We inspect dry roof voids and plant rooms, and we build our own field kit. I'd like a modular telescoping truss link: a battery-powered bar that changes its own length, joins tip to tip with others like it without separate node pieces, and lets go on command. We post them through a 50 mm round hatch and they form triangles and tetrahedra inside. So tips have to join whichever way up they arrive, and bars must fit together at 60 degrees.

Each link should be no longer than 310 mm closed and reach at least 400 mm open, and get from one to the other within 20 seconds unloaded. Each end should push 80 N, and either tip should carry 280 g, roughly another link. It must keep its length with the power off. Keep it under 320 g. I need 40 minutes of work on a charge at an average 4 W, batteries we can swap on site with one hand tool, and control over our 2.4 GHz Wi-Fi. Leave a plain strip at least 30 mm long at each end for our ID marks. It only sees dry indoor air, 10 to 35 °C.

We'll build about 30 a year in our own small prototype and repair workshop. There's no money for dedicated tooling, and one technician does all the assembly, so nothing that needs special jigs. Aim for under 300 euros of parts and material per link.

The designer's answer:

## What the loads are

- Payload: 0.28 kg × 9.81 = 2.7 N at a tip, from any direction.
- Push: 80 N. A motor blocked on a full battery gives more, so the structure is checked at that force.
- Letting go: pull one joint apart without help from the neighbour.
- Shape: 310 mm closed, 400 mm open, through a 50 mm hole.

## Fitting the stroke into 310 mm

I want a bought linear servo. A screw drive holds its length by friction, and designing my own gearbox for 30 links a year makes no sense. The Actuonix L12 with 100 mm stroke and 210:1 gearing is rated at 80 N and 6.6 mm/s. Its case is 147.5 mm long from the eye.

| Layout | Closed / open | Verdict |
|---|---|---|
| Two servos in line, 60 mm tip at each end | 2 × 147.5 + 120 = 415 mm closed | too long |
| One servo, one fixed tip | 280 / 365 mm | too short open |
| Two side by side, pointing opposite ways | 280 / 450 mm | chosen |

The body is 160 mm long and the rods lie 15 mm apart, each 7.5 mm off the bar's axis. The last 15.2 mm of each stroke is kept for letting go, so each end extends 84.8 mm. That takes 84.8 / 6.6 = 13 s.

## A joint that takes any neighbour

| Joint | Problem |
|---|---|
| Mechanical hook | needs alignment and its own drive |
| Electromagnet | draws power all the time it holds |
| Fixed magnet | repels half its partners |
| Free magnet ball | turns itself to attract; chosen |

The ball is a 12.7 mm N52 sphere in a 16 mm nose. Two touching noses put the ball centres 16 mm apart. A dipole estimate there, 3μ₀m² / (2πr⁴) with m = 1.24 A m², gives about 14 N; I use 13.7 N, five times the payload.

To let go, the servo pulls the ball back inside a sliding cone that stands against the body. Each ball's holder stands 1 mm proud of its cone, so the neighbour can follow by 2 mm. After 15.2 mm the centres are then 29.2 mm apart and the force is 13.7 × (16 / 29.2)⁴ = 1.2 N. This needs no second actuator and no wire across a moving joint. The price is that a link can only let go when that end is fully in. Whether that will do is a question to you, still open; if not, the release needs its own drive.

A spring returns the cone. It has 4.25 turns of 0.75 mm wire, so a straight one would be solid at 3.2 mm, and the room left is 2.2 mm. A conical spring nests and fits. Magnet and spring together ask about 13.7 + 15 = 29 N (the spring's share is an estimate), against 80 N. The servo ends its stroke 0.5 mm before the holder's plate meets the cone's base wall, so a release doesn't stall it.

At a 60 degree corner the ball centres lie 16 mm from the point where the axes meet. The cone's 24 mm rim is 9 mm further back, so half the angle leaves 25 × tan 30° = 14.4 mm for a 12 mm radius.

## The step from rod to tip

The ball is on the bar's axis and the rod is 7.5 mm off it, so every push bends the connection. Blocked on full cells the servo gives 80 × 8.7 / 6 = 116 N, or 116 × 7.5 = 870 N mm.

A turned aluminium rod end screws into the rod's M8 thread and carries a knurled spigot into the printed holder. A thread straight into plastic could work loose as side pulls twist it: 13.7 × 7.5 = 0.1 N m. At its bored thread root the rod end sees about 50 MPa, and at the spigot's root up to 77 MPa. 6061-T6 yields at about 275 MPa, but the spigot's sharp root needs a fillet and a fatigue sum. The holder is the weak piece. Across its spigot hole the section modulus is about 21 mm³, so up to 41 MPa if the metal spigot adds nothing. That is close to what PLA bears even without the hole's notch, lasting load and warmth, so it needs a thicker plate or a stronger plastic, then a load test.

Fully out, nut and end cap guide the rod over only 10 mm. Working to 430 mm instead of 450 doubles that to 20 mm, so firmware must stop at 430 mm in normal work; the model still runs to 450. The 870 / 20 = 44 N on nut and cap must then suit the servo's side-load limit.

## A shell round two servos

The body is a hexagon, 36 mm across flats. The motor housings reach 18 mm from the axis, so they stand flush in windows in two flats, and the shell doesn't have to grow round them. The two ridges leave room for boards above the servos and cells below. An aluminium tube would be stiffer, but it would screen the radio and need its windows and bays milled.

Push goes from the housing's back straight into printed blocks, 0.1 mm behind it. Pull goes through the servo's eye, an acetal bushing and an M2 screw. Eye, bushing and screw have 0.25 mm of play between them, so the housing seats before the screw takes the push; the clamped bushing may have to slip first. The same two screws close the body. Each end cap sits in a cradle with 0.15 mm a side.

## Power and leads

One 3.8 V cell would leave the 6 V servos about 80 × 3.8 / 6 = 51 N, short of the 80 N asked. Two in series give 7.6 V and 7.6 × 0.38 = 2.9 Wh, or 43 minutes at 4 W.

The servos run straight from the pack. Fed from the 5 V regulator they would push only 80 × 5 / 6 = 67 N. The pack's 7.6 to 8.7 V is above the servo's 7.5 V maximum, which may shorten servo life, so the servos need a step-down supply of at most 7.5 V, and room for it.

A Particle Photon gives Wi-Fi, with a flexible antenna inside the plastic shell. The link between the cells runs in a channel behind the battery bay's floor and holds a resettable fuse. That clears a short across the pack but not a stall, so firmware must halt a servo that doesn't follow for 2 s. If the firmware or an overvolted servo's own board fails, a blocked motor goes on heating the cell beside it, so each servo's supply needs a thermal cut-out on the motor housing, its temperature to be found by test. There is no switch: unplugging a cell cuts the drives. That takes a key while a cone may be closing on a finger, so the series link needs a switch within a thumb's reach, and a place for it in the shell. Switched off, the screw still grips with an estimated 45 N, so whether the other hand can pull the cone clear is to be tested. The cells have no protection of their own, so they must be unplugged after use. One that is forgotten can run flat and catch fire at its next charge, so each cell needs a protection board against deep discharge and short circuit; whether it fits the bay has to be worked out. The model that follows has none of these four yet, and no link can be released until it has them all. The servo cases don't move, so no lead flexes in use. The controller's leads have slack to lift it 20 mm for soldering and USB.

## Making thirty without tools

Seven different plastic shapes at, say, 3,000 euros a mould come to 700 euros a link over a year. Printing wins on the price aim alone.

| Piece | Material | Process and what it asks |
|---|---|---|
| Body halves | PLA | printed on the parting face; thrust faces upright |
| Covers | PLA | printed on end; rails upright |
| Cone halves | PLA | printed on the base; the skin tapers inward and needs no supports |
| Magnet holder | PLA | printed flat and solid; layers follow the load |
| Rod end | aluminium 6061-T6 | turned, threaded, knurled |
| Bushing | acetal | turned in one chucking |
| Marker band | PET film | cut, wrapped on by hand |
| Servos, balls, springs, cells, boards, screws, inserts | – | bought |

## Building and opening it

1. Melt in the inserts; lay the series link and both servos in the battery half.
2. Tape down the regulator, divider and splices; solder the harness.
3. Add the bushings, close the body, solder and fit the controller, and drive the long screws.
4. Fit the controller cover, sockets, cells and battery cover.
5. Tighten each rod end in its own rod, mark it, take it out and melt it into its holder by that mark. It then seats with the tip on the axis, without a jig.
6. Snap in the balls, fix the holders with thread locker, and close the cones round the springs.
7. Wrap the bands.

Cells come out behind one screw, a cone opens with two. Opening the body costs two bands and means unsoldering the controller.

## Check

| Target | Verdict |
|---|---|
| 310 mm closed, 400 mm open | met: 280 and 450 mm (430 in normal work) |
| 50 mm hatch | met: 41.2 mm over the banded corners |
| 20 s | met: 13 s unloaded |
| 80 N push | not shown: the servo's rated 80 N leaves nothing for rod friction, to be worked out; holder to be strengthened, then tested with the rod guide |
| 280 g at a tip | magnets hold five times that in line; side load at full reach to be worked out and tested |
| Joins any way up, at 60° | the shape clears; grip at an angle, and with three tips at a corner, to be calculated, then tested |
| Lets go on command | to be tested; only with that end fully in |
| Holds length unpowered | to be tested; friction estimated at 45 N should hold the 2.7 N payload, but not a neighbour's 80 N push; if it must, it needs a brake |
| 320 g | not shown: a 280 g budget (servos 112, cells 20, balls 16, the rest 132) leaves 40 g for the missing devices and larger cells, to be weighed |
| 40 min at 4 W | to be tested; 43 min from new cells is thin, and work halts at 7.0 V with charge left, so room for larger cells must be found |
| Cell swap | met: one M2 screw, 1.3 mm key |
| 2.4 GHz Wi-Fi | range to be tested |
| ID strip, 30 mm | met: 41 mm |
| 10 to 35 °C, dry | to be tested: the holder is near PLA's limit, and warmth lowers it; PLA softens in a hot parked van, so links kept there need another plastic, and there are no seals |
| 300 euros | not costed; bought servos and printing without moulds serve it, but a priced parts list is due before release |

design.py (build123d, millimetres) builds the pieces and their assembly, and ends with product, the parts list, where each made piece names the folder of its shop programs. Its other words: bodies: what moves as one, the first standing still; joins: how the copies of a body hold; joints: a tree, each at 0 in the pose drawn; flexible: thin and springy; stops: copies that meet at the end of a range; couples: gears, screws, belts and cables; followers: pushed along until they touch; springs: their two ends; cables: drawn only; order: each copy with the way it comes from, and how far; show: about six seconds of the product at work; in_place: wound, tied or threaded where it sits; yearly: how many are made in a year; spec: the ratings, loads, sizes and flows of such a product; turn: leaves its place by turning; drives: what moves each axis; tools: tool points with their payload; unit: two parts of one bought reducer or screw. Part 1 of 2:

FILE: design.py
"""A telescoping bar with a releasable magnet ball at each tip.

In the bar's own frame X runs along it, Y lies in the plane of both rods and Z points to the controller cover.
End B is end A turned half round about Z.
"""
import math

from build123d import *


# Fits of printed pieces, a side
SEAT_PLAY = 0.15
SLIDE_PLAY = 0.2
FREE_PLAY = 0.3
LEAD_IN = 0.4

# ISO 10642 M2 screws in heat-set inserts
SCREW_D, SCREW_HEAD_D, SCREW_KEY = 2.0, 4.48, 1.3
SHORT_SCREW, LONG_SCREW = 8, 20
SCREW_HOLE_D, SCREW_WELL_D = 2.4, 4.6
INSERT_D, INSERT_LENGTH, INSERT_HOLE_DEPTH = 3.0, 3, 4

# Linear servo, Actuonix L12-100-210-6-I; x from the centre of its eye
STROKE = 100
SERVO_LENGTH, ROD_END = 147.5, 147.8  # case, and bare rod fully in; the clevis, whose hole lies at the catalogue's 152, is taken off
ROD_D, ROD_BORE = 9, 6.8
ROD_THREAD, ROD_PITCH, ROD_THREAD_DEPTH = 8, 1.25, 12  # M8
EYE_D, EYE_BORE, EYE_WIDTH = 9, 4.25, 8
HOUSING_BACK, HOUSING_STEP, HOUSING_FRONT = 4.5, 32.8, 41.5
HOUSING_SIZE, HOUSING_TALL, HOUSING_WALL = 15, 18, 1.4
HOUSING_SCREWS = [(6, -9), (31.3, -9), (6, 6.2), (33, 6.2)]
HOUSING_SCREW_D, HOUSING_SCREW_LENGTH, HOUSING_SCREW_HEAD, HOUSING_SCREW_Z = 1.2, 6, 2, 2.5
TUBE_SIZE, TUBE_BORE, TUBE_FROM, TUBE_TO = 12, 10, 36.5, 144.5
CAP_LENGTH, SERVO_PLAY = 8, 0.1
MOTOR_FROM, MOTOR_LENGTH, MOTOR_D, MOTOR_FLATS = 7.5, 15, 12, 10
GEARBOX_LENGTH, GEAR_PLATE = 9, 0.7
BEARING_D, BEARING_BORE, BEARING_WIDTH = 9, 3, 3
LEAD_SCREW_D, LEAD, LEAD_SCREW_TO = 4, 5, 144
NUT_LENGTH, NUT_SPIGOT = 7, 4
NUT_BACK = TUBE_TO - STROKE - NUT_LENGTH
TRACK_WIDTH, TRACK_THICKNESS = 6, 0.3
SERVO_ROOM = MOTOR_FLATS / 2 + HOUSING_TALL - HOUSING_SIZE / 2 - HOUSING_WALL
LEADS_Y, LEADS_PITCH = -6.5, 1.1
RIBBON = ["black", "red", "white", "purple"]  # minus, plus, pulses, position; blue and green are cut off

# Body
BODY_LENGTH, BODY_FLATS, BODY_CORNER_R = 160, 36, 2
WALL, END_WALL = 1.6, 2.4
ROD_OFFSET = 7.5
BODY_END = BODY_LENGTH / 2
ROOF_ANGLE = 30
ROOF_SLOPE, ROOF_COS = math.tan(math.radians(ROOF_ANGLE)), math.cos(math.radians(ROOF_ANGLE))
RIDGE = BODY_FLATS / 2 / ROOF_COS
EYE_X = 72
THRUST_GAP = 0.1  # less than the eye's play on its screw
THRUST_X = EYE_X - HOUSING_BACK + THRUST_GAP
CRADLE_LENGTH, CRADLE_CHEEK = BODY_END - THRUST_X, 2.2  # holds the whole end cap on all four sides
EYE_BOSS_LENGTH, EYE_BOSS_WIDTH = 2 * (EYE_X - THRUST_X), 11
POST_WIDTH = 7.8
FLOOR_LENGTH = 60
FLOOR_BACK, FLOOR_FACE = TUBE_SIZE / 2 + SLIDE_PLAY, HOUSING_SIZE / 2
LEDGE_Y = 14
CHANNEL_Y, CHANNEL_WIDTH, CHANNEL_CROSS_WIDTH, CHANNEL_DEPTH, CHANNEL_WALL = 14.3, 1.8, 3.2, 2.2, 1.2
WIRE_WAY_LENGTH, WIRE_WAY_WIDTH = 9, 3.2
CLIP_X, CLIP_LENGTH, CLIP_TIP = 36, 5, 8.8
CORNER_BLOCK = 3
BUSHING_D, BUSHING_BORE, BUSHING_FLANGE_D, BUSHING_FLANGE = 4.15, SCREW_HOLE_D, 7, 1.5  # loose on its screw, so that the housing seats first
BUSHING_LENGTH = EYE_WIDTH + SERVO_PLAY  # the screw clamps the bushing and leaves the eye free
EYE_SEAT = BUSHING_LENGTH - EYE_WIDTH / 2
BAND_WIDTH, BAND_THICKNESS, BAND_GAP = 41, 0.1, 0.4

# Covers
COVER_LENGTH, COVER_WALL, COVER_BOSS = 62, 1.2, 7
CONTROLLER_COVER_WIDTH, CONTROLLER_SEAT = 32, 10.1
CONTROLLER_SCREW_X, CONTROLLER_BOSS_TOP = 26.5, 14.3
TONGUE_LENGTH, TONGUE_WIDTH, TONGUE_THICKNESS = 2.5, 5, 2
BATTERY_COVER_WIDTH, BATTERY_SEAT, BATTERY_BOSS_TOP = 33, 9.7, 12.5
BATTERY_HOLE_DEPTH = 3.5  # the series wire passes behind this insert
RIB = 1.4

# Cone; x from its base
CONE_LENGTH, CONE_BASE_D = 60, 40
RIM_X, RIM_D, NOSE_D = 43, 24, 16
BASE_EDGE, RIM_R, NECK_R = 0.6, 1.5, 3
SHOULDER_X, HEAD_WAY_X, SLOT_X, LIP_END = 25, 33, 45.5, 59
CONE_SCREW_X, CONE_SCREW_PITCH, WELL_LAND = 29, 22, 4
TAB_STEP, TAB_END, TAB_Y, TAB_HEIGHT = 5.5, 16, 14.2, 3
RELEASE = 15.2
OVERTRAVEL = 0.5  # the servo ends its stroke so far before the plate meets the base wall
BALL_D = 12.7
BALL_X = CONE_LENGTH - NOSE_D / 2
SPRING_FREE, SPRING_WIDE_D, SPRING_NARROW_D, SPRING_WIRE = 19.05, 15.24, 9.53, 0.75
SPRING_FITTED, SPRING_COILS, SPRING_END_COIL, SPRING_Y = 17.4, 2.75, 0.75, 5

# Magnet holder, in the cone's frame with the magnet forward
PLATE_WIDTH, PLATE_HEIGHT, PLATE_THICKNESS, PLATE_DISC_D = 24.4, 10, 4, 15
PLATE_BACK = SHOULDER_X - PLATE_THICKNESS
ROD_BOSS = 1.5
STEM_WIDTH, STEM_HEIGHT, STEM_CHAMFER = 9.6, 6, 1
STEM_ROOT_R, RING_BLEND_R = 1, 6
SOCKET_MOUTH_D = 12.1  # a lip of 0.3 that the ball passes when the ring is warm
BALL_PLAY = 0.25  # on the diameter; pressed at its tip, the ring comes to bear on the ball before it cracks
SPRING_PILOT_D, SPRING_PILOT = SPRING_NARROW_D - 2 * (SPRING_WIRE + SLIDE_PLAY), 1
SPRING_SEAT = PLATE_BACK - SPRING_FITTED
BASE_WALL = PLATE_BACK - RELEASE - OVERTRAVEL

# Rod end, in place of the servo's clevis; x from the end of the rod. Its length makes the release end where the servo's stroke ends.
# It carries the bought rod on to the holder, at the same diameter and with a seam inside the cone
SHANK_LENGTH = BODY_END + PLATE_BACK - ROD_BOSS - RELEASE - (ROD_END - EYE_X)
STUD_LENGTH, STUD_RELIEF_D, STUD_RELIEF = 11, 6.3, 2.5  # M8
STUD_BORE, STUD_BORE_DEPTH = 4.5, 8  # clears the tip of the lead screw
SPIGOT_D, SPIGOT_GRIP = 5, 0.02  # its diamond knurl stands 0.35 over this, and holds against pull and twist
SPIGOT_LENGTH = ROD_BOSS + PLATE_THICKNESS - SLIDE_PLAY

# Electrics
CELL_LENGTH, CELL_WIDTH, CELL_HEIGHT, CELL_EDGE_R, CELL_END_R, CELL_X = 56, 11, 6.5, 2.5, 1, 11
CELL_END_PLAY, CELL_SWELL, TAPE = 2, 0.7, 0.2
CELL_RISE = 1.4  # degrees: its tail stands clear of the servo's motor
BED_HEIGHT, KERB_HEIGHT, REST_LENGTH, REST_RAMP = 1, 1.2, 4, 0.7
CELL_WAY_LENGTH, CELL_WAY_WIDTH, CELL_WAY_LIP, CELL_WAY_CHAMFER = 16, 15, 0.9, 1  # its way over the boss and under the roof
CELL_SLANT, CELL_SWING_X, CELL_SWING_Z = 6, 53, -85
RAMP_LENGTH, RAMP_HEIGHT = 2, 3.5  # on the cover
SOCKET_X, SOCKET_Y, SOCKET_LENGTH, SOCKET_WIDTH, SOCKET_HEIGHT = 15, 9, 13, 6, 4.6
POCKET_HEIGHT, MOUTH_STOP = 3.8, 0.9
PLUG_LENGTH, PLUG_WIDTH, PLUG_HEIGHT, PLUG_DEPTH, PLUG_PITCH = 7, 4.8, 3.4, 4.8, 2.0  # JST PH
KEY_WIDTH, KEY_HEIGHT = 1.2, 0.5
PLUS, MINUS = PLUG_PITCH / 2, -PLUG_PITCH / 2  # y of the poles on every cell, plug and socket
PIN, PLUG_GRIP = 0.5, 0.04
PHOTON_LENGTH, PHOTON_WIDTH, PHOTON_BOARD, PHOTON_X = 36.6, 20.3, 1.6, -7
PHOTON_STANDOFF = 1  # room for the solder joints
PAD_PITCH, PAD_ROWS, PAD_COUNT, PAD_HOLE_D = 2.54, 17.78, 12, 1.0
RADIO_X, RADIO_HEIGHT = -2, 2
COAX_X, COAX_Y, COAX_HEIGHT = -16, -3.5, 2.4
REGULATOR_LENGTH, REGULATOR_WIDTH, REGULATOR_BOARD, REGULATOR_PAD_X = 20, 11, 1.2, -8.5
REGULATOR_X, REGULATOR_Y = 50, 6
RESISTOR_D, RESISTOR_BODY, RESISTOR_LENGTH, RESISTOR_LEAD_D, RESISTOR_LAP = 2.8, 7, 13, 0.6, 2.5
DIVIDER_X, DIVIDER_Y = -48, -5
SPLICE_D, SPLICE_LENGTH, SPLICE_X, SPLICE_Y = 4, 10, 53, -9.5
SERIES_SLEEVE_D, SERIES_SLEEVE_LENGTH = 2.4, 14
SLEEVE_FLAT = 0.2
ANTENNA_LENGTH, ANTENNA_WIDTH, ANTENNA_THICKNESS, ANTENNA_X, ANTENNA_Y = 35, 9, 0.2, -49.5, -1.5
WIRE_D, WIRE_BEND_R = 1.0, 3.6  # 26 AWG

EXTENSION = STROKE - RELEASE

# Places
ENDS = [Location(), Rot(0, 0, 180)]
FLIP = Rot(180, 0, 0)
ON_FLOOR = (Align.CENTER, Align.CENTER, Align.MIN)
UNDER = (Align.CENTER, Align.CENTER, Align.MAX)
CORNER_CENTRE = RIDGE - BODY_CORNER_R / ROOF_COS
ROLL = ROOF_ANGLE - math.degrees(math.acos((CONE_BASE_D / 2 - BODY_CORNER_R - BAND_THICKNESS) / CORNER_CENTRE))
BAR = Pos(0, 0, CONE_BASE_D / 2) * Rot(90 - ROLL, 0, 0)
SERVO = Pos(-EYE_X, -ROD_OFFSET, 0)
ROD = SERVO * Pos(STROKE, 0, 0)
ROD_TIP = ROD * Pos(ROD_END, 0, 0)
CONE = Pos(BODY_END + EXTENSION, 0, 0)
BALL = CONE * Pos(BALL_X, 0, 0)
SPRING = CONE * Pos(SPRING_SEAT, SPRING_Y, 0) * Rot(0, 90, 0)
SHORT_HEAD = Pos(0, 0, SHORT_SCREW - INSERT_LENGTH)
EYE_INSERTS = [end * SERVO * Pos(0, 0, -EYE_SEAT) for end in ENDS]
BODY_SCREWS = [insert * Pos(0, 0, LONG_SCREW - INSERT_LENGTH) for insert in EYE_INSERTS]
BATTERY_INSERT = FLIP * Pos(0, 0, BATTERY_BOSS_TOP)
CONTROLLER_INSERT = Pos(CONTROLLER_SCREW_X, 0, CONTROLLER_BOSS_TOP)
CONE_INSERTS = [Pos(CONE_SCREW_X, 0, 0) * turn * Pos(0, CONE_SCREW_PITCH / 2, 0) * FLIP for turn in ENDS]
SHORT_SCREW_INSERTS = [BATTERY_INSERT, CONTROLLER_INSERT, *[end * CONE * insert for end in ENDS for insert in CONE_INSERTS]]
BANDS = [Pos(BODY_END - BAND_WIDTH, 0, 0), Pos(-BODY_END, 0, 0)]
BED = Pos(CELL_X, 0, -FLOOR_FACE) * Rot(0, CELL_RISE, 0)
CELL = BED * Pos(0, 0, -CELL_HEIGHT / 2)
SOCKET = Pos(SOCKET_X, -SOCKET_Y, -FLOOR_FACE - SOCKET_HEIGHT / 2)
# The second cell, plug and socket lie on their backs, which brings their plus pole to the series wire's side.
CELLS, SOCKETS = ([place, ENDS[1] * place * FLIP] for place in (CELL, SOCKET))
PHOTON = Pos(PHOTON_X, 0, FLOOR_FACE + PHOTON_STANDOFF)
COAX_PLUG = PHOTON * Pos(COAX_X, COAX_Y, PHOTON_BOARD)
ANTENNA = Rot(-ROOF_ANGLE, 0, 0) * Pos(ANTENNA_X, ANTENNA_Y, BODY_FLATS / 2 - WALL)
REGULATOR = Pos(REGULATOR_X, REGULATOR_Y, HOUSING_SIZE / 2)
DIVIDER = Pos(DIVIDER_X, DIVIDER_Y, (HOUSING_SIZE + RESISTOR_D) / 2 - SLEEVE_FLAT)
RESISTORS = [DIVIDER * end * Pos((RESISTOR_LENGTH - RESISTOR_LAP) / 2, RESISTOR_LEAD_D / 2, 0) for end in ENDS]
SPLICE = Pos(SPLICE_X, SPLICE_Y, (TUBE_SIZE + SPLICE_D) / 2 - SLEEVE_FLAT)
SERIES_SPLICE = Pos(0, 0, SERIES_SLEEVE_D / 2 - SLEEVE_FLAT - FLOOR_BACK - CHANNEL_DEPTH) * Rot(0, 0, 90)
BAR_ENDS = [BAR * end for end in ENDS]


def point(place, x=0.0, y=0.0, z=0.0):
    return [round(v, 3) for v in (place * Pos(x, y, z)).position]


def heading(place, x, y, z):
    return [round(v, 4) for v in (place * Pos(x, y, z)).position - place.position]


def hexagon(inset=0.0):
    """The body's section, so far inside its skin."""
    with BuildSketch(mode=Mode.PRIVATE) as section:
        RegularPolygon(BODY_FLATS / 2 - inset, 6, major_radius=False, rotation=ROOF_ANGLE)
        if inset < BODY_CORNER_R:
            fillet(section.vertices(), BODY_CORNER_R - inset)
    return section.sketch


def prism(inset=0.0, length=BODY_LENGTH):
    return Solid.extrude(Plane.YZ.offset(-length / 2) * hexagon(inset).face(), (length, 0, 0))


def cover_room(width, seat, play=0.0):
    """The section above a cover's seat, so wide at the skin, its sides square to the roof."""
    with BuildSketch(mode=Mode.PRIVATE) as room:
        skin = RIDGE - width / 2 * ROOF_SLOPE
        low, high = (width / 2 + play + (z - skin) * ROOF_SLOPE for z in (seat, RIDGE))
        Polygon((-low, seat), (low, seat), (high, RIDGE), (-high, RIDGE), align=None)
    return room.sketch


def insert_hole(depth=INSERT_HOLE_DEPTH):
    """The hole for a heat-set insert, with a lead-in at its mouth on z = 0."""
    with BuildPart(mode=Mode.PRIVATE) as hole:
        Cylinder(INSERT_D / 2, depth, align=UNDER)
        Cone(INSERT_D / 2, INSERT_D / 2 + FREE_PLAY, FREE_PLAY, align=UNDER)
    return hole.part


def screw_well():
    """The room for a sunk M2 screw whose head lies at z = 0."""
    with BuildPart(mode=Mode.PRIVATE) as well:
        with BuildSketch(Plane.XZ):
            Polygon((0, -LONG_SCREW), (SCREW_HOLE_D / 2, -LONG_SCREW), (SCREW_HOLE_D / 2, (SCREW_HOLE_D - SCREW_HEAD_D) / 2),
                    (SCREW_WELL_D / 2, (SCREW_WELL_D - SCREW_HEAD_D) / 2), (SCREW_WELL_D / 2, RIDGE), (0, RIDGE), align=None)
        revolve(axis=Axis.Z)
    return well.part


# ---------------------------------------------------------------- body

def trough(cover_width, seat):
    """What both body halves share, lying above the parting plane: shell, servo seats and a bay for a cover."""
    with BuildPart(mode=Mode.PRIVATE) as half:
        add(prism())
        chamfer(half.edges().group_by(Axis.X)[0] + half.edges().group_by(Axis.X)[-1], SLIDE_PLAY)
        add(prism(WALL, BODY_LENGTH - 2 * END_WALL), mode=Mode.SUBTRACT)
        split(bisect_by=Plane.XY)
        with BuildPart():  # bay floor, cover ledges and the cradles of the servos' end caps
            with Locations((0, 0, FLOOR_BACK)):
                Box(FLOOR_LENGTH, BODY_FLATS, seat - FLOOR_BACK, align=ON_FLOOR)
            with Locations((0, 0, FLOOR_FACE)):
                Box(FLOOR_LENGTH, 2 * LEDGE_Y, RIDGE, align=ON_FLOOR, mode=Mode.SUBTRACT)
            with Locations(*ENDS), Locations((BODY_END - CRADLE_LENGTH / 2, -ROD_OFFSET, 0)):
                Box(CRADLE_LENGTH, HOUSING_SIZE + 2 * CRADLE_CHEEK, RIDGE, align=ON_FLOOR)
            add(prism(WALL / 2), mode=Mode.INTERSECT)
        extrude(Plane.YZ * cover_room(cover_width, seat, FREE_PLAY), COVER_LENGTH / 2 + FREE_PLAY, both=True, mode=Mode.SUBTRACT)
        with Locations(*ENDS):
            with Locations((BODY_END, -ROD_OFFSET, 0)):  # notch for one servo's end cap
                Box(2 * CRADLE_LENGTH, HOUSING_SIZE + 2 * SEAT_PLAY, HOUSING_SIZE + 2 * SEAT_PLAY, mode=Mode.SUBTRACT)
            with Locations((EYE_X - (HOUSING_BACK + HOUSING_STEP) / 2, BODY_FLATS / 2, 0)):  # window for the other's motor housing
                Box(HOUSING_STEP - HOUSING_BACK + 2 * SLIDE_PLAY, 4 * WALL, HOUSING_SIZE + 2 * SEAT_PLAY, mode=Mode.SUBTRACT)
        parting = half.edges().group_by(Axis.Z)[0]
        chamfer([e for e in parting.filter_by(Axis.Y) if abs(e.length - WALL) < 0.01]
                + [e for e in parting.filter_by(Axis.X) if abs(e.length - CRADLE_LENGTH) < 0.01], LEAD_IN)
    return half.part


def wire_channel(wall=0.0):
    """The Z-shaped way of the series wire, or with its wall the ridge that it raises in the bay."""
    with BuildSketch(mode=Mode.PRIVATE) as way:
        Rectangle(CHANNEL_CROSS_WIDTH + 2 * wall, 2 * CHANNEL_Y + CHANNEL_WIDTH + 2 * wall)
        with Locations(*ENDS), Locations((FLOOR_LENGTH / 4, -CHANNEL_Y)):
            Rectangle(FLOOR_LENGTH / 2, CHANNEL_WIDTH + 2 * wall)
        fillet(way.vertices().sort_by_distance((0, 0, 0))[:2], WIRE_BEND_R - WIRE_D - wall)
    return way.sketch


def thrust_block(face, width, length):
    """A block from a servo's eye up to the roof. The motor housing slides down its chamfer and bears on its inner face."""
    with BuildPart(mode=Mode.PRIVATE) as block:
        with Locations((THRUST_X, ROD_OFFSET, face)):
            Box(length, width, RIDGE, align=(Align.MIN, Align.CENTER, Align.MIN))
        chamfer(block.edges().group_by(Axis.Z)[0].sort_by(Axis.X)[0], LEAD_IN)
        add(prism(WALL / 2), mode=Mode.INTERSECT)
    return block.part


def cell_bed():
    """A cell's bed with a kerb at its head, and beside it the pocket that stops its socket at mouth, shoulder and back"""
    floor, start = Plane.XY.offset(-FLOOR_FACE), (Align.MIN, Align.CENTER)
    head, mouth = CELL_X - CELL_END_PLAY, SOCKET_X - SEAT_PLAY - MOUTH_STOP
    outer, inner = CHANNEL_WIDTH / 2 - CHANNEL_Y, SOCKET_WIDTH / 2 + SEAT_PLAY - SOCKET_Y
    with BuildPart(mode=Mode.PRIVATE) as bed:
        with BuildSketch(floor), Locations((head, outer)):
            Rectangle(FLOOR_LENGTH / 2 - head, CELL_WIDTH / 2 + RIB - outer, align=Align.MIN)
        extrude(amount=-BED_HEIGHT)
        with BuildSketch(floor):
            with Locations((mouth, outer)):
                Rectangle(FLOOR_LENGTH / 2 - mouth, inner - outer, align=Align.MIN)
            with Locations((SOCKET_X + SOCKET_LENGTH + SEAT_PLAY, -SOCKET_Y)):  # low toward the cell
                Rectangle(FLOOR_LENGTH, SOCKET_WIDTH, align=(Align.MAX, Align.MIN), mode=Mode.SUBTRACT)
        extrude(amount=-POCKET_HEIGHT)
        with BuildSketch(floor), Locations((SOCKET_X - SEAT_PLAY, -SOCKET_Y)):  # room for socket, leads and plug
            Rectangle(SOCKET_LENGTH / 2 + 2 * SEAT_PLAY, SOCKET_WIDTH + 2 * SEAT_PLAY, align=start)
            Rectangle(2 * (SOCKET_LENGTH + 2 * SEAT_PLAY), PLUG_WIDTH + 2 * SEAT_PLAY)
            Rectangle(FLOOR_LENGTH, PLUG_PITCH + WIRE_D + SLIDE_PLAY, align=start)
            with Locations((-MOUTH_STOP, 0)):
                Rectangle(SOCKET_X, 2 * (-SOCKET_Y - outer), align=(Align.MAX, Align.CENTER))
        extrude(amount=-POCKET_HEIGHT, mode=Mode.SUBTRACT)
        with BuildSketch(Plane(CELL * Plane.YZ.location)):  # trough for the cell
            RectangleRounded(CELL_WIDTH + 2 * SLIDE_PLAY, CELL_HEIGHT, CELL_EDGE_R)
        extrude(amount=CELL_LENGTH, both=True, mode=Mode.SUBTRACT)
        with Locations((head, 0, -FLOOR_FACE)):  # kerb
            Box(RIB, COVER_BOSS, KERB_HEIGHT, align=(Align.MAX, Align.CENTER, Align.MAX))
    return bed.part


def cell_rest():
    """A ramp under the roof that lifts the cell's tail off the servo's motor housing"""
    heel = CELL_LENGTH - CELL_END_R
    with BuildPart(mode=Mode.PRIVATE) as rest:
        with Locations((THRUST_X, -FREE_PLAY, -HOUSING_SIZE / 2 - SEAT_PLAY)):
            Box(THRUST_X - CELL_X - heel + REST_LENGTH, CELL_WAY_WIDTH / 2 + RIB, RIDGE, align=Align.MAX)
        with BuildSketch(Plane(BED * Pos(heel, 0, 0) * Plane.XZ.location)):
            Polygon((-2 * REST_LENGTH, 2 * REST_RAMP), (-2 * REST_LENGTH, -RIDGE), (REST_LENGTH, -RIDGE), (REST_LENGTH, 0), (0, 0), align=None)
        extrude(amount=CELL_WAY_WIDTH / 2, both=True, mode=Mode.SUBTRACT)
        add(prism(WALL / 2), mode=Mode.INTERSECT)
    return rest.part


def make_battery_half():
    with BuildPart() as half:
        add(trough(BATTERY_COVER_WIDTH, BATTERY_SEAT).mirror(Plane.XY))
        extrude(Plane.XY.offset(-BATTERY_SEAT) * wire_channel(CHANNEL_WALL), BATTERY_SEAT - FLOOR_FACE, dir=(0, 0, 1))
        with BuildPart(mode=Mode.PRIVATE) as funnel:  # the roof thins toward the bay, where a cell slips under it
            lip = Plane.YZ.offset(COVER_LENGTH / 2 + FREE_PLAY)
            loft([lip * hexagon(CELL_WAY_LIP).face(), lip.offset(CELL_WAY_LENGTH) * hexagon(WALL + SEAT_PLAY).face()])
            Box(BODY_LENGTH, CELL_WAY_WIDTH, RIDGE, align=UNDER, mode=Mode.INTERSECT)
        with BuildPart() as boss:  # for the cover's insert
            with Locations((0, 0, -FLOOR_FACE)):
                Box(COVER_BOSS, COVER_BOSS, BATTERY_BOSS_TOP - FLOOR_FACE, align=UNDER)
            chamfer(boss.edges().group_by(Axis.Z)[0].filter_by(Axis.Y), CELL_WAY_CHAMFER)
        with BuildPart():  # forks that guide the series wire
            with Locations(*ENDS), Locations((CLIP_X, MINUS - SOCKET_Y, -CLIP_TIP)), GridLocations(1, WIRE_D + FREE_PLAY + CHANNEL_WALL, 1, 2):
                Box(CLIP_LENGTH, CHANNEL_WALL, RIDGE, align=UNDER)
            add(prism(WALL / 2), mode=Mode.INTERSECT)
        extrude(Plane.XY.offset(-FLOOR_BACK) * wire_channel(), CHANNEL_DEPTH, dir=(0, 0, -1), mode=Mode.SUBTRACT)
        with Locations(*ENDS):
            add(funnel.part, mode=Mode.SUBTRACT)
            add(thrust_block(EYE_SEAT, EYE_BOSS_WIDTH, EYE_BOSS_LENGTH).mirror(Plane.XY))  # boss under the servo's eye
            add(cell_bed())
            add(cell_rest())
            with Locations((FLOOR_LENGTH / 2, LEDGE_Y, -FLOOR_FACE)):  # block in the bay's corner
                Box(CORNER_BLOCK, CORNER_BLOCK, BATTERY_SEAT - FLOOR_FACE, align=Align.MAX)
        with Locations(*EYE_INSERTS):
            add(insert_hole(), mode=Mode.SUBTRACT)
        with Locations(BATTERY_INSERT):
            add(insert_hole(BATTERY_HOLE_DEPTH), mode=Mode.SUBTRACT)
    return half.part


def make_controller_half():
    with BuildPart() as half:
        add(trough(CONTROLLER_COVER_WIDTH, CONTROLLER_SEAT))
        with Locations(*ENDS):  # posts that bear on the bushings and reach the end walls
            add(thrust_block(EYE_WIDTH / 2 + BUSHING_FLANGE, POST_WIDTH, BODY_END - WALL - THRUST_X))
        with Locations(*BODY_SCREWS):
            add(screw_well(), mode=Mode.SUBTRACT)
        with Locations((CONTROLLER_SCREW_X, 0, FLOOR_FACE)):  # boss for the cover's insert
            Box(COVER_BOSS, COVER_BOSS, CONTROLLER_BOSS_TOP - FLOOR_FACE, align=ON_FLOOR)
        with Locations(CONTROLLER_INSERT):
            add(insert_hole(), mode=Mode.SUBTRACT)
        floor = Plane(PHOTON).offset(-PHOTON_STANDOFF)
        with BuildSketch(floor):  # corner stops round the controller
            length, width = PHOTON_LENGTH + 2 * SLIDE_PLAY, PHOTON_WIDTH + 2 * SLIDE_PLAY
            Rectangle(length + 2 * RIB, width + 2 * RIB)
            Rectangle(length, width, mode=Mode.SUBTRACT)
            Rectangle(length - 4 * RIB, BODY_FLATS, mode=Mode.SUBTRACT)
            Rectangle(FLOOR_LENGTH, width - 4 * RIB, mode=Mode.SUBTRACT)
        extrude(amount=PHOTON_STANDOFF + PHOTON_BOARD)
        with BuildSketch(floor), GridLocations(1, PAD_ROWS / 2, 1, 2):  # rails under it, between its rows of pads
            Rectangle(PHOTON_LENGTH, 2 * RIB)
        extrude(amount=PHOTON_STANDOFF)
        with Locations(*ENDS), Locations((FLOOR_LENGTH / 2, BODY_FLATS / 2 - WALL, 0)):  # ways for the power leads
            Box(WIRE_WAY_LENGTH, WIRE_WAY_WIDTH, CONTROLLER_SEAT, align=(Align.MAX, Align.MAX, Align.MIN), mode=Mode.SUBTRACT)
    return half.part


def roof(width, seat, screw_x, boss_top):
    """A cover folded over the ridge, with a rail along each edge and a boss for its screw."""
    with BuildPart(mode=Mode.PRIVATE) as cover:
        with BuildSketch(Plane.YZ):
            add(hexagon())
            with BuildSketch(mode=Mode.SUBTRACT):
                add(hexagon(COVER_WALL))
                Rectangle(2 * LEDGE_Y, 2 * RIDGE, mode=Mode.INTERSECT)
            add(cover_room(width, seat), mode=Mode.INTERSECT)
        extrude(amount=COVER_LENGTH / 2, both=True)
        with BuildPart():
            with Locations((screw_x, 0, boss_top)):
                Cylinder(COVER_BOSS / 2 + SLIDE_PLAY, RIDGE, align=ON_FLOOR)
            add(prism(COVER_WALL / 2), mode=Mode.INTERSECT)
        with Locations(Pos(screw_x, 0, boss_top) * SHORT_HEAD):
            add(screw_well(), mode=Mode.SUBTRACT)
    return cover.part


def make_controller_cover():
    with BuildPart() as cover:
        add(roof(CONTROLLER_COVER_WIDTH, CONTROLLER_SEAT, CONTROLLER_SCREW_X, CONTROLLER_BOSS_TOP))
        top = RIDGE - WALL / ROOF_COS - TONGUE_WIDTH / 2 * ROOF_SLOPE - SLIDE_PLAY
        with BuildPart():
            with BuildSketch(Plane.XZ) as tongue:  # hooks under the shell at the end without a screw
                with Locations((-COVER_LENGTH / 2, top - TONGUE_THICKNESS)):
                    Rectangle(2 * TONGUE_LENGTH, RIDGE, align=Align.MIN)
                    Rectangle(TONGUE_LENGTH, TONGUE_THICKNESS, align=(Align.MAX, Align.MIN))
                chamfer(tongue.vertices().group_by(Axis.X)[0].sort_by(Axis.Y)[-1], LEAD_IN)
            extrude(amount=TONGUE_WIDTH / 2, both=True)
            with Locations(PHOTON * Pos(RADIO_X + 2 * RIB, 0, PHOTON_BOARD + RADIO_HEIGHT + SLIDE_PLAY)):  # keeps the controller down
                Box(4 * RIB, 2 * RIB, RIDGE, align=ON_FLOOR)
            add(prism(COVER_WALL / 2), mode=Mode.INTERSECT)
    return cover.part


def make_battery_cover():
    with BuildPart() as cover:
        add(roof(BATTERY_COVER_WIDTH, BATTERY_SEAT, 0, BATTERY_BOSS_TOP))
        foot = FLOOR_FACE + SOCKET_HEIGHT + SLIDE_PLAY
        with BuildPart():  # saddles that keep cells and sockets in place without pressing on them
            with Locations(*ENDS):
                with Locations((SOCKET_X + SOCKET_LENGTH, 0, foot), (SOCKET_X + RIB, 0, foot)):
                    Box(RIB, 2 * LEDGE_Y, RIDGE, align=(Align.MAX, Align.CENTER, Align.MIN))
                with Locations(FLIP * CELL):
                    add(cell_envelope(CELL_SWELL), mode=Mode.SUBTRACT)
            with BuildSketch(Plane.XZ):  # ramps that push a cell off its kerb and home
                with Locations((CELL_X - CELL_END_PLAY - RIB, foot)):
                    Polygon((-RIB, 0), (0, 0), (RAMP_LENGTH, RAMP_HEIGHT), (RAMP_LENGTH, RIDGE), (-RIB, RIDGE), align=None)
                mirror(about=Plane.YZ)
            extrude(amount=COVER_BOSS / 2, both=True)
            add(prism(COVER_WALL / 2), mode=Mode.INTERSECT)
    return cover.part


def make_bushing():
    with BuildPart() as bushing:
        Cylinder(BUSHING_FLANGE_D / 2, BUSHING_FLANGE, align=ON_FLOOR)
        Cylinder(BUSHING_D / 2, BUSHING_LENGTH, align=UNDER)
        chamfer(bushing.edges().sort_by(Axis.Z)[0], LEAD_IN)
        Hole(BUSHING_BORE / 2)
    return bushing.part


def make_marker_band():
    """An adhesive strip wrapped round the body; its ends meet on the flat at -Y."""
    with BuildPart() as band:
        with BuildSketch(Plane.YZ):
            add(hexagon(-BAND_THICKNESS))
            add(hexagon(), mode=Mode.SUBTRACT)
            with Locations((-BODY_FLATS / 2, 0)):
                Rectangle(WALL, BAND_GAP, mode=Mode.SUBTRACT)
        extrude(amount=BAND_WIDTH)
    return band.part


# ---------------------------------------------------------------- connector

def cone_half(side):
    """The half of the cone at +Z (1) or -Z (-1), with two tabs that reach over the parting and two recesses."""
    neck_x = RIM_X + (RIM_D - NOSE_D) / 2
    with BuildPart(mode=Mode.PRIVATE) as half:
        with BuildSketch() as skin:
            with BuildLine():
                Polyline((CONE_LENGTH, 0), (0, 0), (0, CONE_BASE_D / 2 - BASE_EDGE), (BASE_EDGE, CONE_BASE_D / 2),
                         (RIM_X, RIM_D / 2), (neck_x, NOSE_D / 2), (BALL_X, NOSE_D / 2))
                RadiusArc((BALL_X, NOSE_D / 2), (CONE_LENGTH, 0), NOSE_D / 2)
            make_face()
            fillet(skin.vertices().sort_by_distance((RIM_X, RIM_D / 2, 0))[0], RIM_R)
            fillet(skin.vertices().sort_by_distance((neck_x, NOSE_D / 2, 0))[0], NECK_R)
        revolve(axis=Axis.X)
        with BuildPart(mode=Mode.INTERSECT):  # the stepped parting
            with Locations((CONE_LENGTH / 2, 0, side * CONE_BASE_D / 2)):
                Box(2 * CONE_LENGTH, 2 * CONE_BASE_D, CONE_BASE_D)
            for start, end, flank in ((-TAB_STEP, TAB_STEP, side), (TAB_STEP, TAB_END, -side)):
                with BuildSketch(Plane(((start + end) / 2, flank * 2 * TAB_Y, 0), x_dir=(1, 0, 0), z_dir=(0, 1, 0))) as tab:
                    Rectangle(end - start - 2 * SEAT_PLAY, 2 * TAB_HEIGHT - 2 * SEAT_PLAY)
                    chamfer(tab.vertices(), LEAD_IN)
                extrude(amount=TAB_Y - SEAT_PLAY, both=True)
                with Locations(((start + end) / 2, -flank * 2 * TAB_Y, 0)):
                    Box(end - start + 2 * SEAT_PLAY, 2 * TAB_Y + 2 * SEAT_PLAY, 2 * TAB_HEIGHT + 2 * SEAT_PLAY, mode=Mode.SUBTRACT)
        with BuildSketch(Plane((0, -ROD_OFFSET, 0), x_dir=(1, 0, 0), z_dir=(0, side, 0))):  # rod's way through the base wall, with a lead-in at each end
            bore, mouth = ROD_D / 2 + SLIDE_PLAY, ROD_D / 2 + 2 * SLIDE_PLAY
            Polygon((0, 0), (BASE_WALL, 0), (BASE_WALL, mouth), (BASE_WALL - LEAD_IN, bore), (LEAD_IN, bore), (0, mouth), align=None)
        revolve(axis=Axis((0, -ROD_OFFSET, 0), (1, 0, 0)), mode=Mode.SUBTRACT)
        with BuildSketch(Plane.YZ.offset(BASE_WALL)):  # chamber for the plate
            SlotOverall(PLATE_WIDTH + 2 * FREE_PLAY, PLATE_HEIGHT + 2 * FREE_PLAY)
        extrude(amount=SHOULDER_X - BASE_WALL, mode=Mode.SUBTRACT)
        with BuildSketch(Plane.YZ.offset(SPRING_SEAT)):  # bore and seat of the spring
            with Locations((SPRING_Y, 0)):
                Circle(SPRING_WIDE_D / 2 + SLIDE_PLAY)
            Rectangle(ROD_OFFSET, STEM_HEIGHT + 2 * SLIDE_PLAY, align=(Align.MAX, Align.CENTER))
        extrude(amount=SHOULDER_X - SPRING_SEAT, mode=Mode.SUBTRACT)
        with BuildSketch() as way:  # way of stem and ring, which opens into the slot in the nose
            with Locations((HEAD_WAY_X, 0)):
                Circle(NOSE_D / 2 + SLIDE_PLAY)
                Rectangle(CONE_LENGTH, NOSE_D + 2 * SLIDE_PLAY, align=(Align.MIN, Align.CENTER))
            with Locations((SHOULDER_X, 0)):
                Rectangle(HEAD_WAY_X - SHOULDER_X, STEM_WIDTH + 4 * FREE_PLAY, align=(Align.MIN, Align.CENTER))
                Rectangle(PLATE_THICKNESS, NOSE_D, align=(Align.MAX, Align.CENTER))
            fillet(way.vertices().sort_by_distance((SHOULDER_X, 0, 0))[:2], STEM_ROOT_R)
            with Locations((SLOT_X, 0)):
                Rectangle(NOSE_D, RIM_D, align=(Align.MIN, Align.CENTER))
        extrude(amount=STEM_HEIGHT / 2 + FREE_PLAY, both=True, mode=Mode.SUBTRACT)
        with Locations((LIP_END, 0, 0)):  # the nose's lip ends in a land
            Box(NOSE_D, NOSE_D, NOSE_D, align=(Align.MIN, Align.CENTER, Align.CENTER), mode=Mode.SUBTRACT)
        with BuildSketch(Plane.XY.rotated((-side * 90, 0, 0))):  # groove for the ball
            with Locations((BALL_X - (RELEASE + OVERTRAVEL) / 2, 0)):
                SlotCenterToCenter(RELEASE + OVERTRAVEL, BALL_D + 2 * SLIDE_PLAY)
            Rectangle(CONE_LENGTH, NOSE_D, align=Align.MIN, mode=Mode.INTERSECT)
        revolve(axis=Axis.X, mode=Mode.SUBTRACT)
    return half.part


def make_cone_insert_half():
    with BuildPart() as half:
        add(cone_half(1))
        with Locations(*CONE_INSERTS):
            add(insert_hole(), mode=Mode.SUBTRACT)
    return half.part


def make_cone_screw_half():
    with BuildPart() as half:
        add(cone_half(-1))
        with Locations(*[insert * SHORT_HEAD for insert in CONE_INSERTS]):
            add(screw_well(), mode=Mode.SUBTRACT)
            # the well's outer lip ends in a land
            Box(WELL_LAND, SCREW_WELL_D, CONE_BASE_D / 2, align=(Align.CENTER, Align.MAX, Align.MIN), mode=Mode.SUBTRACT)
    return half.part


def make_magnet_holder():
    with BuildPart() as holder:
        with BuildSketch(Plane.YZ.offset(PLATE_BACK)):  # plate
            SlotOverall(PLATE_WIDTH, PLATE_HEIGHT)
            with Locations((SPRING_Y, 0)):
                Circle(PLATE_DISC_D / 2)
        extrude(amount=PLATE_THICKNESS)
        chamfer(holder.edges().group_by(Axis.X)[0] + holder.edges().group_by(Axis.X)[-1], SLIDE_PLAY)
        with BuildSketch(Plane.YZ.offset(PLATE_BACK)):  # pilot inside the spring's narrow end; the coils nest round it
            with Locations((SPRING_Y, 0)):
                Circle(SPRING_PILOT_D / 2)
        extrude(amount=-SPRING_PILOT)
        chamfer(holder.edges().sort_by(Axis.X)[0], LEAD_IN)
        with BuildSketch(Plane.YZ.offset(PLATE_BACK)), Locations((-ROD_OFFSET, 0)):  # boss that the rod end bears on
            Circle(ROD_D / 2 - SEAT_PLAY)
        extrude(amount=-ROD_BOSS)
        with BuildSketch(Plane.YZ.offset(SHOULDER_X)) as stem:
            Rectangle(STEM_WIDTH, STEM_HEIGHT)
            chamfer(stem.vertices(), STEM_CHAMFER)
        extrude(amount=BALL_X - SHOULDER_X)
        with BuildSketch() as blends:  # of the stem into plate and ring
            with Locations((SHOULDER_X, 0)):
                Rectangle(BALL_X - SHOULDER_X, STEM_WIDTH, align=(Align.MIN, Align.CENTER))
                Rectangle(STEM_ROOT_R, NOSE_D, align=(Align.MAX, Align.CENTER))
            with Locations((BALL_X, 0)):
                Circle(NOSE_D / 2 - FREE_PLAY)
            fillet(blends.vertices().sort_by_distance((BALL_X - NOSE_D / 2, 0, 0))[:2], RING_BLEND_R)
            fillet(blends.vertices().sort_by_distance((SHOULDER_X, 0, 0))[:2], STEM_ROOT_R)
        extrude(amount=STEM_HEIGHT / 2 - STEM_CHAMFER, both=True)
        with BuildPart():  # ring, flush with the nose
            with Locations((BALL_X, 0, 0)):
                Sphere(NOSE_D / 2)
                Box(2 * NOSE_D, 2 * NOSE_D, STEM_HEIGHT, mode=Mode.INTERSECT)
        with Locations((BALL_X, 0, 0)):  # socket, and the mouth that the ball snaps through
            Sphere((BALL_D + BALL_PLAY) / 2, mode=Mode.SUBTRACT)
            Cylinder(SOCKET_MOUTH_D / 2, STEM_HEIGHT, align=UNDER, mode=Mode.SUBTRACT)
        with Locations(Pos(PLATE_BACK - ROD_BOSS, -ROD_OFFSET, 0) * Rot(0, -90, 0)):  # hole for the rod end's spigot
            CounterSinkHole((SPIGOT_D - SPIGOT_GRIP) / 2, SPIGOT_D / 2 + FREE_PLAY, ROD_BOSS + PLATE_THICKNESS + STEM_ROOT_R, 90)
    return holder.part


def make_rod_end():
    """Its M8 stud is tightened against the rod; its knurled spigot is melted into the holder like an insert."""
    steps = [(-STUD_LENGTH, -STUD_RELIEF, ROD_THREAD), (-STUD_RELIEF, 0, STUD_RELIEF_D), (0, SHANK_LENGTH, ROD_D),
             (SHANK_LENGTH, SHANK_LENGTH + SPIGOT_LENGTH, SPIGOT_D)]
    with BuildPart() as tip:
        for start, end, d in steps:
            with BuildSketch(Plane.YZ.offset(start)):
                Circle(d / 2)
            extrude(amount=end - start)
        chamfer(tip.edges().sort_by(Axis.X)[0], (ROD_THREAD - STUD_RELIEF_D) / 2)
        chamfer(tip.edges().sort_by(Axis.X)[-1], LEAD_IN)
        with BuildSketch(Plane.YZ.offset(-STUD_LENGTH)):
            Circle(STUD_BORE / 2)
        extrude(amount=STUD_BORE_DEPTH, mode=Mode.SUBTRACT)
    return tip.part


def make_magnet_ball():
    with BuildPart() as ball:
        Sphere(BALL_D / 2)
    return ball.part


def make_conical_spring():
    """As fitted, the wide end on z = 0. Its coils nest when the magnet is withdrawn."""
    rise, steps = SPRING_FITTED - SPRING_WIRE, 16
    ease = 0.25 / SPRING_COILS  # the pitch opens and closes over a quarter of a turn
    points = []
    for k in range(round((SPRING_COILS + 2 * SPRING_END_COIL) * steps) + 1):
        part = min(max((k / steps - SPRING_END_COIL) / SPRING_COILS, 0), 1)
        near = min(part, 1 - part)
        lift = (near ** 2 / (2 * ease) if near < ease else near - ease / 2) / (1 - ease)
        radius = (SPRING_WIDE_D + (SPRING_NARROW_D - SPRING_WIDE_D) * part - SPRING_WIRE) / 2
        points.append(Vector(radius, 0, SPRING_WIRE / 2 + rise * (lift if part < 0.5 else 1 - lift)).rotate(Axis.Z, 360 * k / steps))
    with BuildPart() as spring:
        with BuildLine():
            coil = Spline(*points)
        with BuildSketch(Plane(coil @ 0, z_dir=coil % 0)):
            Circle(SPRING_WIRE / 2)
        sweep(is_frenet=True)
    return spring.part


# ---------------------------------------------------------------- linear servo (bought complete)

def housing_half(keep):
    gearbox_end = MOTOR_FROM + MOTOR_LENGTH + GEARBOX_LENGTH
    with BuildPart(mode=Mode.PRIVATE) as housing:
        for tall, front in ((HOUSING_TALL, HOUSING_STEP), (HOUSING_SIZE, HOUSING_FRONT)):
            with BuildSketch(Plane.YZ.offset(HOUSING_BACK)):
                with Locations(((HOUSING_SIZE - tall) / 2, 0)):
                    RectangleRounded(tall, HOUSING_SIZE, 1)
            extrude(amount=front - HOUSING_BACK)
        with BuildSketch():  # eye
            Circle(EYE_D / 2)
            Rectangle(HOUSING_BACK, EYE_D, align=(Align.MIN, Align.CENTER))
            Circle(EYE_BORE / 2, mode=Mode.SUBTRACT)
        extrude(amount=EYE_WIDTH / 2, both=True)
        with BuildSketch():  # room for motor, gears and board
            with Locations((HOUSING_BACK + HOUSING_WALL, MOTOR_FLATS / 2)):
                Rectangle(gearbox_end - HOUSING_BACK - HOUSING_WALL, SERVO_ROOM, align=(Align.MIN, Align.MAX))
            with Locations(*HOUSING_SCREWS):
                Circle(HOUSING_WALL, mode=Mode.SUBTRACT)
        extrude(amount=MOTOR_D / 2, both=True, mode=Mode.SUBTRACT)
        for start, d in ((gearbox_end, 2 * BEARING_BORE), (TUBE_FROM - BEARING_WIDTH, BEARING_D)):
            with BuildSketch(Plane.YZ.offset(start)):
                Circle(d / 2)
            extrude(amount=TUBE_FROM - start, mode=Mode.SUBTRACT)
        with BuildSketch(Plane.YZ.offset(TUBE_FROM)):
            RectangleRounded(TUBE_SIZE, TUBE_SIZE, 1)
        extrude(amount=HOUSING_FRONT - TUBE_FROM, mode=Mode.SUBTRACT)
        with Locations((HOUSING_BACK, LEADS_Y, 0)):  # way out for the ribbon of leads
            Box(3 * HOUSING_WALL, WIRE_D + 2 * SLIDE_PLAY, 6 * LEADS_PITCH, mode=Mode.SUBTRACT)
        with Locations(*[(x, y, HOUSING_SCREW_Z) for x, y in HOUSING_SCREWS]):
            Cylinder(HOUSING_SCREW_D / 2, HOUSING_SCREW_LENGTH + 1, align=UNDER, mode=Mode.SUBTRACT)
            Cylinder(HOUSING_SCREW_HEAD / 2, HOUSING_SIZE, align=ON_FLOOR, mode=Mode.SUBTRACT)
        split(bisect_by=Plane.XY, keep=keep)
    return housing.part


def make_servo_housing():
    return housing_half(Keep.BOTTOM)


def make_servo_lid():
    return housing_half(Keep.TOP)


def make_servo_lid_screw():
    with BuildPart() as screw:
        Cylinder(HOUSING_SCREW_D / 2, HOUSING_SCREW_LENGTH, align=UNDER)
        Cylinder(HOUSING_SCREW_HEAD / 2 - SERVO_PLAY, 0.8, align=ON_FLOOR)
        with Locations((0, 0, 0.8)), PolarLocations(0, 2, angular_range=180):
            Box(1.2, 0.3, 0.8, mode=Mode.SUBTRACT)
    return screw.part


def make_servo_tube():
    with BuildPart() as tube:
        with BuildSketch(Plane.YZ.offset(TUBE_FROM)):
            RectangleRounded(TUBE_SIZE, TUBE_SIZE, 1)
            Rectangle(TUBE_BORE, TUBE_BORE, mode=Mode.SUBTRACT)
        extrude(amount=TUBE_TO - TUBE_FROM)
    return tube.part


def make_servo_end_cap():
    with BuildPart() as cap:
        with BuildSketch(Plane.YZ.offset(SERVO_LENGTH)):
            RectangleRounded(HOUSING_SIZE, HOUSING_SIZE, 1)
            Circle((ROD_D + SERVO_PLAY) / 2, mode=Mode.SUBTRACT)
        extrude(amount=-CAP_LENGTH)
        with BuildSketch(Plane.YZ.offset(TUBE_TO)):
            RectangleRounded(TUBE_SIZE, TUBE_SIZE, 1)
        extrude(amount=-CAP_LENGTH, mode=Mode.SUBTRACT)
    return cap.part


def make_servo_motor():
    with BuildPart() as motor:
        with BuildSketch(Plane.YZ.offset(MOTOR_FROM)):
            Circle(MOTOR_D / 2)
            Rectangle(MOTOR_FLATS, 2 * MOTOR_D, mode=Mode.INTERSECT)
        extrude(amount=MOTOR_LENGTH)
        with BuildSketch(Plane.YZ.offset(MOTOR_FROM)):  # rear bearing boss and the two tags
            Circle(2.5)
            with GridLocations(1, 9, 1, 2):
                Rectangle(1.5, 0.4)
        extrude(amount=HOUSING_BACK + HOUSING_WALL + TRACK_THICKNESS - MOTOR_FROM)
    return motor.part


def make_servo_gearbox():
    """210:1 in spur stages between three plates, the wheels as pitch discs"""
    start = MOTOR_FROM + MOTOR_LENGTH
    posts = [(-3.5, 4.5, 2.2), (3.5, -4.5, 2.2), (1.8, 2.6, 1), (-1.8, -2.6, 1), (0, 0, 1)]  # y, z, d
    wheels = [(1, 0, 0, 1.8), (1, 1.8, 2.6, 4.8), (2.2, 1.8, 2.6, 2), (2.2, 0, 0, 4.6), (3.2, 0, 0, 2), (3.2, -1.8, -2.6, 4.6),
              (5.4, -1.8, -2.6, 2), (5.4, 0, 0, 4.6), (6.4, 0, 0, 2), (6.4, 1.8, 2.6, 4.6), (7.4, 1.8, 2.6, 2), (7.4, 0, 0, 4.6)]  # x, y, z, d
    with BuildPart() as gearbox:
        with BuildSketch(*[Plane.YZ.offset(start + k * (GEARBOX_LENGTH - GEAR_PLATE) / 2) for k in range(3)]):
            RectangleRounded(MOTOR_FLATS, MOTOR_D, 0.5)
        extrude(amount=GEAR_PLATE)
        with BuildSketch(Plane.YZ.offset(start)):
            for y, z, d in posts:
                with Locations((y, z)):
                    Circle(d / 2)
        extrude(amount=GEARBOX_LENGTH)
        for x, y, z, d in wheels:
            with Locations(Pos(start + x, y, z) * Rot(0, 90, 0)):
                Cylinder(d / 2, GEAR_PLATE, align=ON_FLOOR)
    return gearbox.part


def make_servo_bearing():
    with BuildPart() as bearing:
        with BuildSketch(Plane.YZ.offset(TUBE_FROM)):
            Circle(BEARING_D / 2)
            Circle(BEARING_BORE / 2, mode=Mode.SUBTRACT)
        extrude(amount=-BEARING_WIDTH)
        with BuildSketch(Plane.YZ.offset(TUBE_FROM), Plane.YZ.offset(TUBE_FROM - BEARING_WIDTH)):  # shields
            Circle(BEARING_D / 2 - 0.8)
            Circle(BEARING_BORE / 2 + 0.8, mode=Mode.SUBTRACT)
        extrude(amount=FREE_PLAY, both=True, mode=Mode.SUBTRACT)
    return bearing.part

def make_servo_board():
    """The flexible circuit with controller and H-bridge, folded round the motor's end."""
    back, side = HOUSING_BACK + HOUSING_WALL, MOTOR_FLATS / 2 - SERVO_ROOM + HOUSING_WALL + SLIDE_PLAY
    with BuildPart() as board:
        with BuildSketch():
            with Locations((back, side)):
                Rectangle(TRACK_THICKNESS, MOTOR_FLATS, align=Align.MIN)
                Rectangle(MOTOR_LENGTH + GEARBOX_LENGTH, TRACK_THICKNESS, align=Align.MIN)
        extrude(amount=MOTOR_D / 2, both=True)
        for x, z, length, width, height in ((16, 0, 5, 6, 1.6), (23, 3, 3, 2.8, 1.1), (23, -3, 3, 2.8, 1.1), (27.5, 0, 2, 3.2, 1.4), (10.5, 0, 2, 3.2, 1.4)):
            with Locations((x, side + TRACK_THICKNESS, z)):
                Box(length, height, width, align=(Align.CENTER, Align.MIN, Align.CENTER))
    return board.part


def make_servo_potentiometer():
    with BuildPart() as track:
        with Locations((TUBE_FROM, -TUBE_BORE / 2, 0)):
            Box(TUBE_TO - TUBE_FROM, TRACK_THICKNESS, TRACK_WIDTH, align=(Align.MIN, Align.MIN, Align.CENTER))
    return track.part


def make_servo_lead_screw():
    gearbox_end = MOTOR_FROM + MOTOR_LENGTH + GEARBOX_LENGTH
    with BuildPart() as screw:
        for start, end, d in ((gearbox_end, TUBE_FROM, BEARING_BORE - 0.04), (TUBE_FROM, NUT_BACK, LEAD_SCREW_D + 2), (NUT_BACK, LEAD_SCREW_TO, LEAD_SCREW_D)):
            with BuildSketch(Plane.YZ.offset(start)):
                Circle(d / 2)
            extrude(amount=end - start)
    return screw.part


def make_servo_nut():
    with BuildPart() as nut:
        with BuildSketch(Plane.YZ.offset(NUT_BACK)):
            RectangleRounded(TUBE_BORE - SERVO_PLAY, TUBE_BORE - SERVO_PLAY, 0.5)
            with Locations((-TUBE_BORE / 2, 0)):  # the wiper's groove
                Rectangle(2 * TRACK_THICKNESS + SERVO_PLAY, TRACK_WIDTH + 2 * SLIDE_PLAY, mode=Mode.SUBTRACT)
        extrude(amount=NUT_LENGTH)
        with BuildSketch(Plane.YZ.offset(NUT_BACK)):
            Circle(ROD_BORE / 2)
        extrude(amount=NUT_LENGTH + NUT_SPIGOT)
        with BuildSketch(Plane.YZ.offset(NUT_BACK)):
            Circle((LEAD_SCREW_D + SERVO_PLAY) / 2)
        extrude(amount=NUT_LENGTH + NUT_SPIGOT, mode=Mode.SUBTRACT)
    return nut.part


def make_servo_rod():
    with BuildPart() as rod:
        with BuildSketch(Plane.YZ.offset(ROD_END)):
            Circle(ROD_D / 2)
            Circle(ROD_BORE / 2, mode=Mode.SUBTRACT)
        extrude(amount=NUT_BACK + NUT_LENGTH - ROD_END)
        with BuildSketch(Plane.YZ.offset(ROD_END)):
            Circle(ROD_THREAD / 2)
        extrude(amount=-ROD_THREAD_DEPTH, mode=Mode.SUBTRACT)
    return rod.part


# ---------------------------------------------------------------- electrics and fasteners (bought)

def cell_envelope(play=0.0):
    with BuildPart(mode=Mode.PRIVATE) as pouch:
        with BuildSketch(Plane.YZ):
            RectangleRounded(CELL_WIDTH + 2 * play, CELL_HEIGHT + 2 * play, CELL_EDGE_R + play)
        extrude(amount=CELL_LENGTH)
    return pouch.part


def make_cell():
    with BuildPart() as cell:
        add(cell_envelope())
        fillet(cell.edges().group_by(Axis.X)[0] + cell.edges().group_by(Axis.X)[-1], CELL_END_R)
    return cell.part


def make_servo_tape():
    """Insulating tape on the face of the motor housing that a cell slides over"""
    with BuildPart() as tape:
        with Locations(((HOUSING_BACK + HOUSING_FRONT) / 2, 0, -HOUSING_SIZE / 2)):
            Box(HOUSING_FRONT - HOUSING_BACK - 2 * FREE_PLAY, HOUSING_SIZE, TAPE, align=UNDER)
    return tape.part


def make_cell_socket():
    """Its mouth lies at x = 0, its leads leave toward +X."""
    with BuildPart() as socket:
        along = (Align.MIN, Align.CENTER, Align.CENTER)
        Box(SOCKET_LENGTH / 2, SOCKET_WIDTH, SOCKET_HEIGHT, align=along)
        Box(SOCKET_LENGTH, PLUG_WIDTH, SOCKET_HEIGHT, align=along)
        Box(PLUG_DEPTH, PLUG_WIDTH, PLUG_HEIGHT, align=along, mode=Mode.SUBTRACT)
        Box(PLUG_DEPTH, KEY_WIDTH + SLIDE_PLAY, SOCKET_HEIGHT, align=(Align.MIN, Align.CENTER, Align.MIN), mode=Mode.SUBTRACT)  # slot for the key
        with BuildSketch(Plane.YZ.offset(PLUG_DEPTH)):  # pins
            with GridLocations(PLUG_PITCH, 1, 2, 1):
                Rectangle(PIN, PIN)
        extrude(amount=1 - PLUG_DEPTH)
    return socket.part


def make_cell_plug():
    with BuildPart() as plug:
        with BuildSketch(Plane.YZ.offset(PLUG_DEPTH)):
            Rectangle(PLUG_WIDTH + PLUG_GRIP, PLUG_HEIGHT + PLUG_GRIP)
        extrude(amount=-PLUG_LENGTH)
        with BuildSketch(Plane.YZ.offset(PLUG_DEPTH - PLUG_LENGTH)):  # grip
            Rectangle(SOCKET_WIDTH - SLIDE_PLAY, SOCKET_HEIGHT - SLIDE_PLAY)
        extrude(amount=1)
        with Locations((PLUG_DEPTH, 0, PLUG_HEIGHT / 2)):  # the key lets it in one way up only
            Box(PLUG_LENGTH, KEY_WIDTH, KEY_HEIGHT, align=(Align.MAX, Align.CENTER, Align.MIN))
        with BuildSketch(Plane.YZ.offset(PLUG_DEPTH)):
            with GridLocations(PLUG_PITCH, 1, 2, 1):
                Rectangle(PIN, PIN)
        extrude(amount=-PLUG_DEPTH, mode=Mode.SUBTRACT)
    return plug.part


def make_controller():
    """Particle Photon without headers, its USB socket toward +X."""
    parts = [(RADIO_X, 0, 12, 11, RADIO_HEIGHT), (16, 0, 5.6, 7.5, 2.7), (8.5, 4.5, 3.5, 3, 1.5), (8.5, -4.5, 3.5, 3, 1.5),
             (8.5, 0, 2, 2, 1), (-16, 3, 2, 5, 1.1)]  # radio, USB, two buttons, lamp, chip antenna: x, y, length, width, height
    with BuildPart() as board:
        with BuildSketch():
            RectangleRounded(PHOTON_LENGTH, PHOTON_WIDTH, 1)
            with GridLocations(PAD_PITCH, PAD_ROWS, PAD_COUNT, 2):
                Circle(PAD_HOLE_D / 2, mode=Mode.SUBTRACT)
        extrude(amount=PHOTON_BOARD)
        for x, y, *size in parts:
            with Locations((x, y, PHOTON_BOARD)):
                Box(*size, align=ON_FLOOR)
        with Locations((PHOTON_LENGTH / 2, 0, PHOTON_BOARD + 0.4)):  # mouth of the micro USB socket
            Box(6, 6.9, 1.9, align=ON_FLOOR, mode=Mode.SUBTRACT)
        with Locations((COAX_X, COAX_Y, PHOTON_BOARD)):  # U.FL socket
            Cylinder(1, COAX_HEIGHT / 2, align=ON_FLOOR)
    return board.part


def make_antenna_plug():
    with BuildPart() as plug:
        Cylinder(1.4, COAX_HEIGHT, align=ON_FLOOR)
        with Locations((0, 0, COAX_HEIGHT)):
            Box(3.5, 1.4, 1.2, align=(Align.MAX, Align.CENTER, Align.MAX))
        Cylinder(1, COAX_HEIGHT / 2, align=ON_FLOOR, mode=Mode.SUBTRACT)
    return plug.part


def make_antenna():
    """Its adhesive back lies on z = 0."""
    with BuildPart() as antenna:
        with BuildSketch():
            RectangleRounded(ANTENNA_LENGTH, ANTENNA_WIDTH, 1)
        extrude(amount=-ANTENNA_THICKNESS)
        Box(4, 2.4, 1.6, align=UNDER)  # feed point
    return antenna.part


def make_regulator():
    parts = [(-2, 2, 5, 5, 3), (6.5, 2.5, 3.2, 3.2, 1.6), (3, -2, 3, 3, 1), (-3, -3.5, 3.2, 1.6, 1.4), (7.5, -3, 1.6, 3.2, 1.4)]  # coil, trimmer, chip, capacitors
    with BuildPart() as board:
        with BuildSketch():
            Rectangle(REGULATOR_LENGTH, REGULATOR_WIDTH)
            with Locations((REGULATOR_PAD_X, 0)), GridLocations(1, PAD_PITCH, 1, 4):
                Circle(PAD_HOLE_D / 2, mode=Mode.SUBTRACT)
        extrude(amount=REGULATOR_BOARD)
        for x, y, *size in parts:
            with Locations((x, y, REGULATOR_BOARD)):
                Box(*size, align=ON_FLOOR)
    return board.part


def sleeved(d, length):
    """A joint or part under heat-shrink tube, along X, pressed a little flat where it is taped down."""
    with BuildPart(mode=Mode.PRIVATE) as sleeve:
        with BuildSketch(Plane.YZ):
            Circle(d / 2)
        extrude(amount=length / 2, both=True)
        chamfer(sleeve.edges().filter_by(GeomType.CIRCLE), LEAD_IN)
        split(bisect_by=Plane.XY.offset(SLEEVE_FLAT - d / 2))
    return sleeve.part


def make_resistor():
    with BuildPart() as resistor:
        add(sleeved(RESISTOR_D, RESISTOR_BODY))
        Cylinder(RESISTOR_LEAD_D / 2, RESISTOR_LENGTH, rotation=(0, 90, 0))
    return resistor.part


def make_power_splice():
    return sleeved(SPLICE_D, SPLICE_LENGTH)


def make_series_splice():
    return sleeved(SERIES_SLEEVE_D, SERIES_SLEEVE_LENGTH)
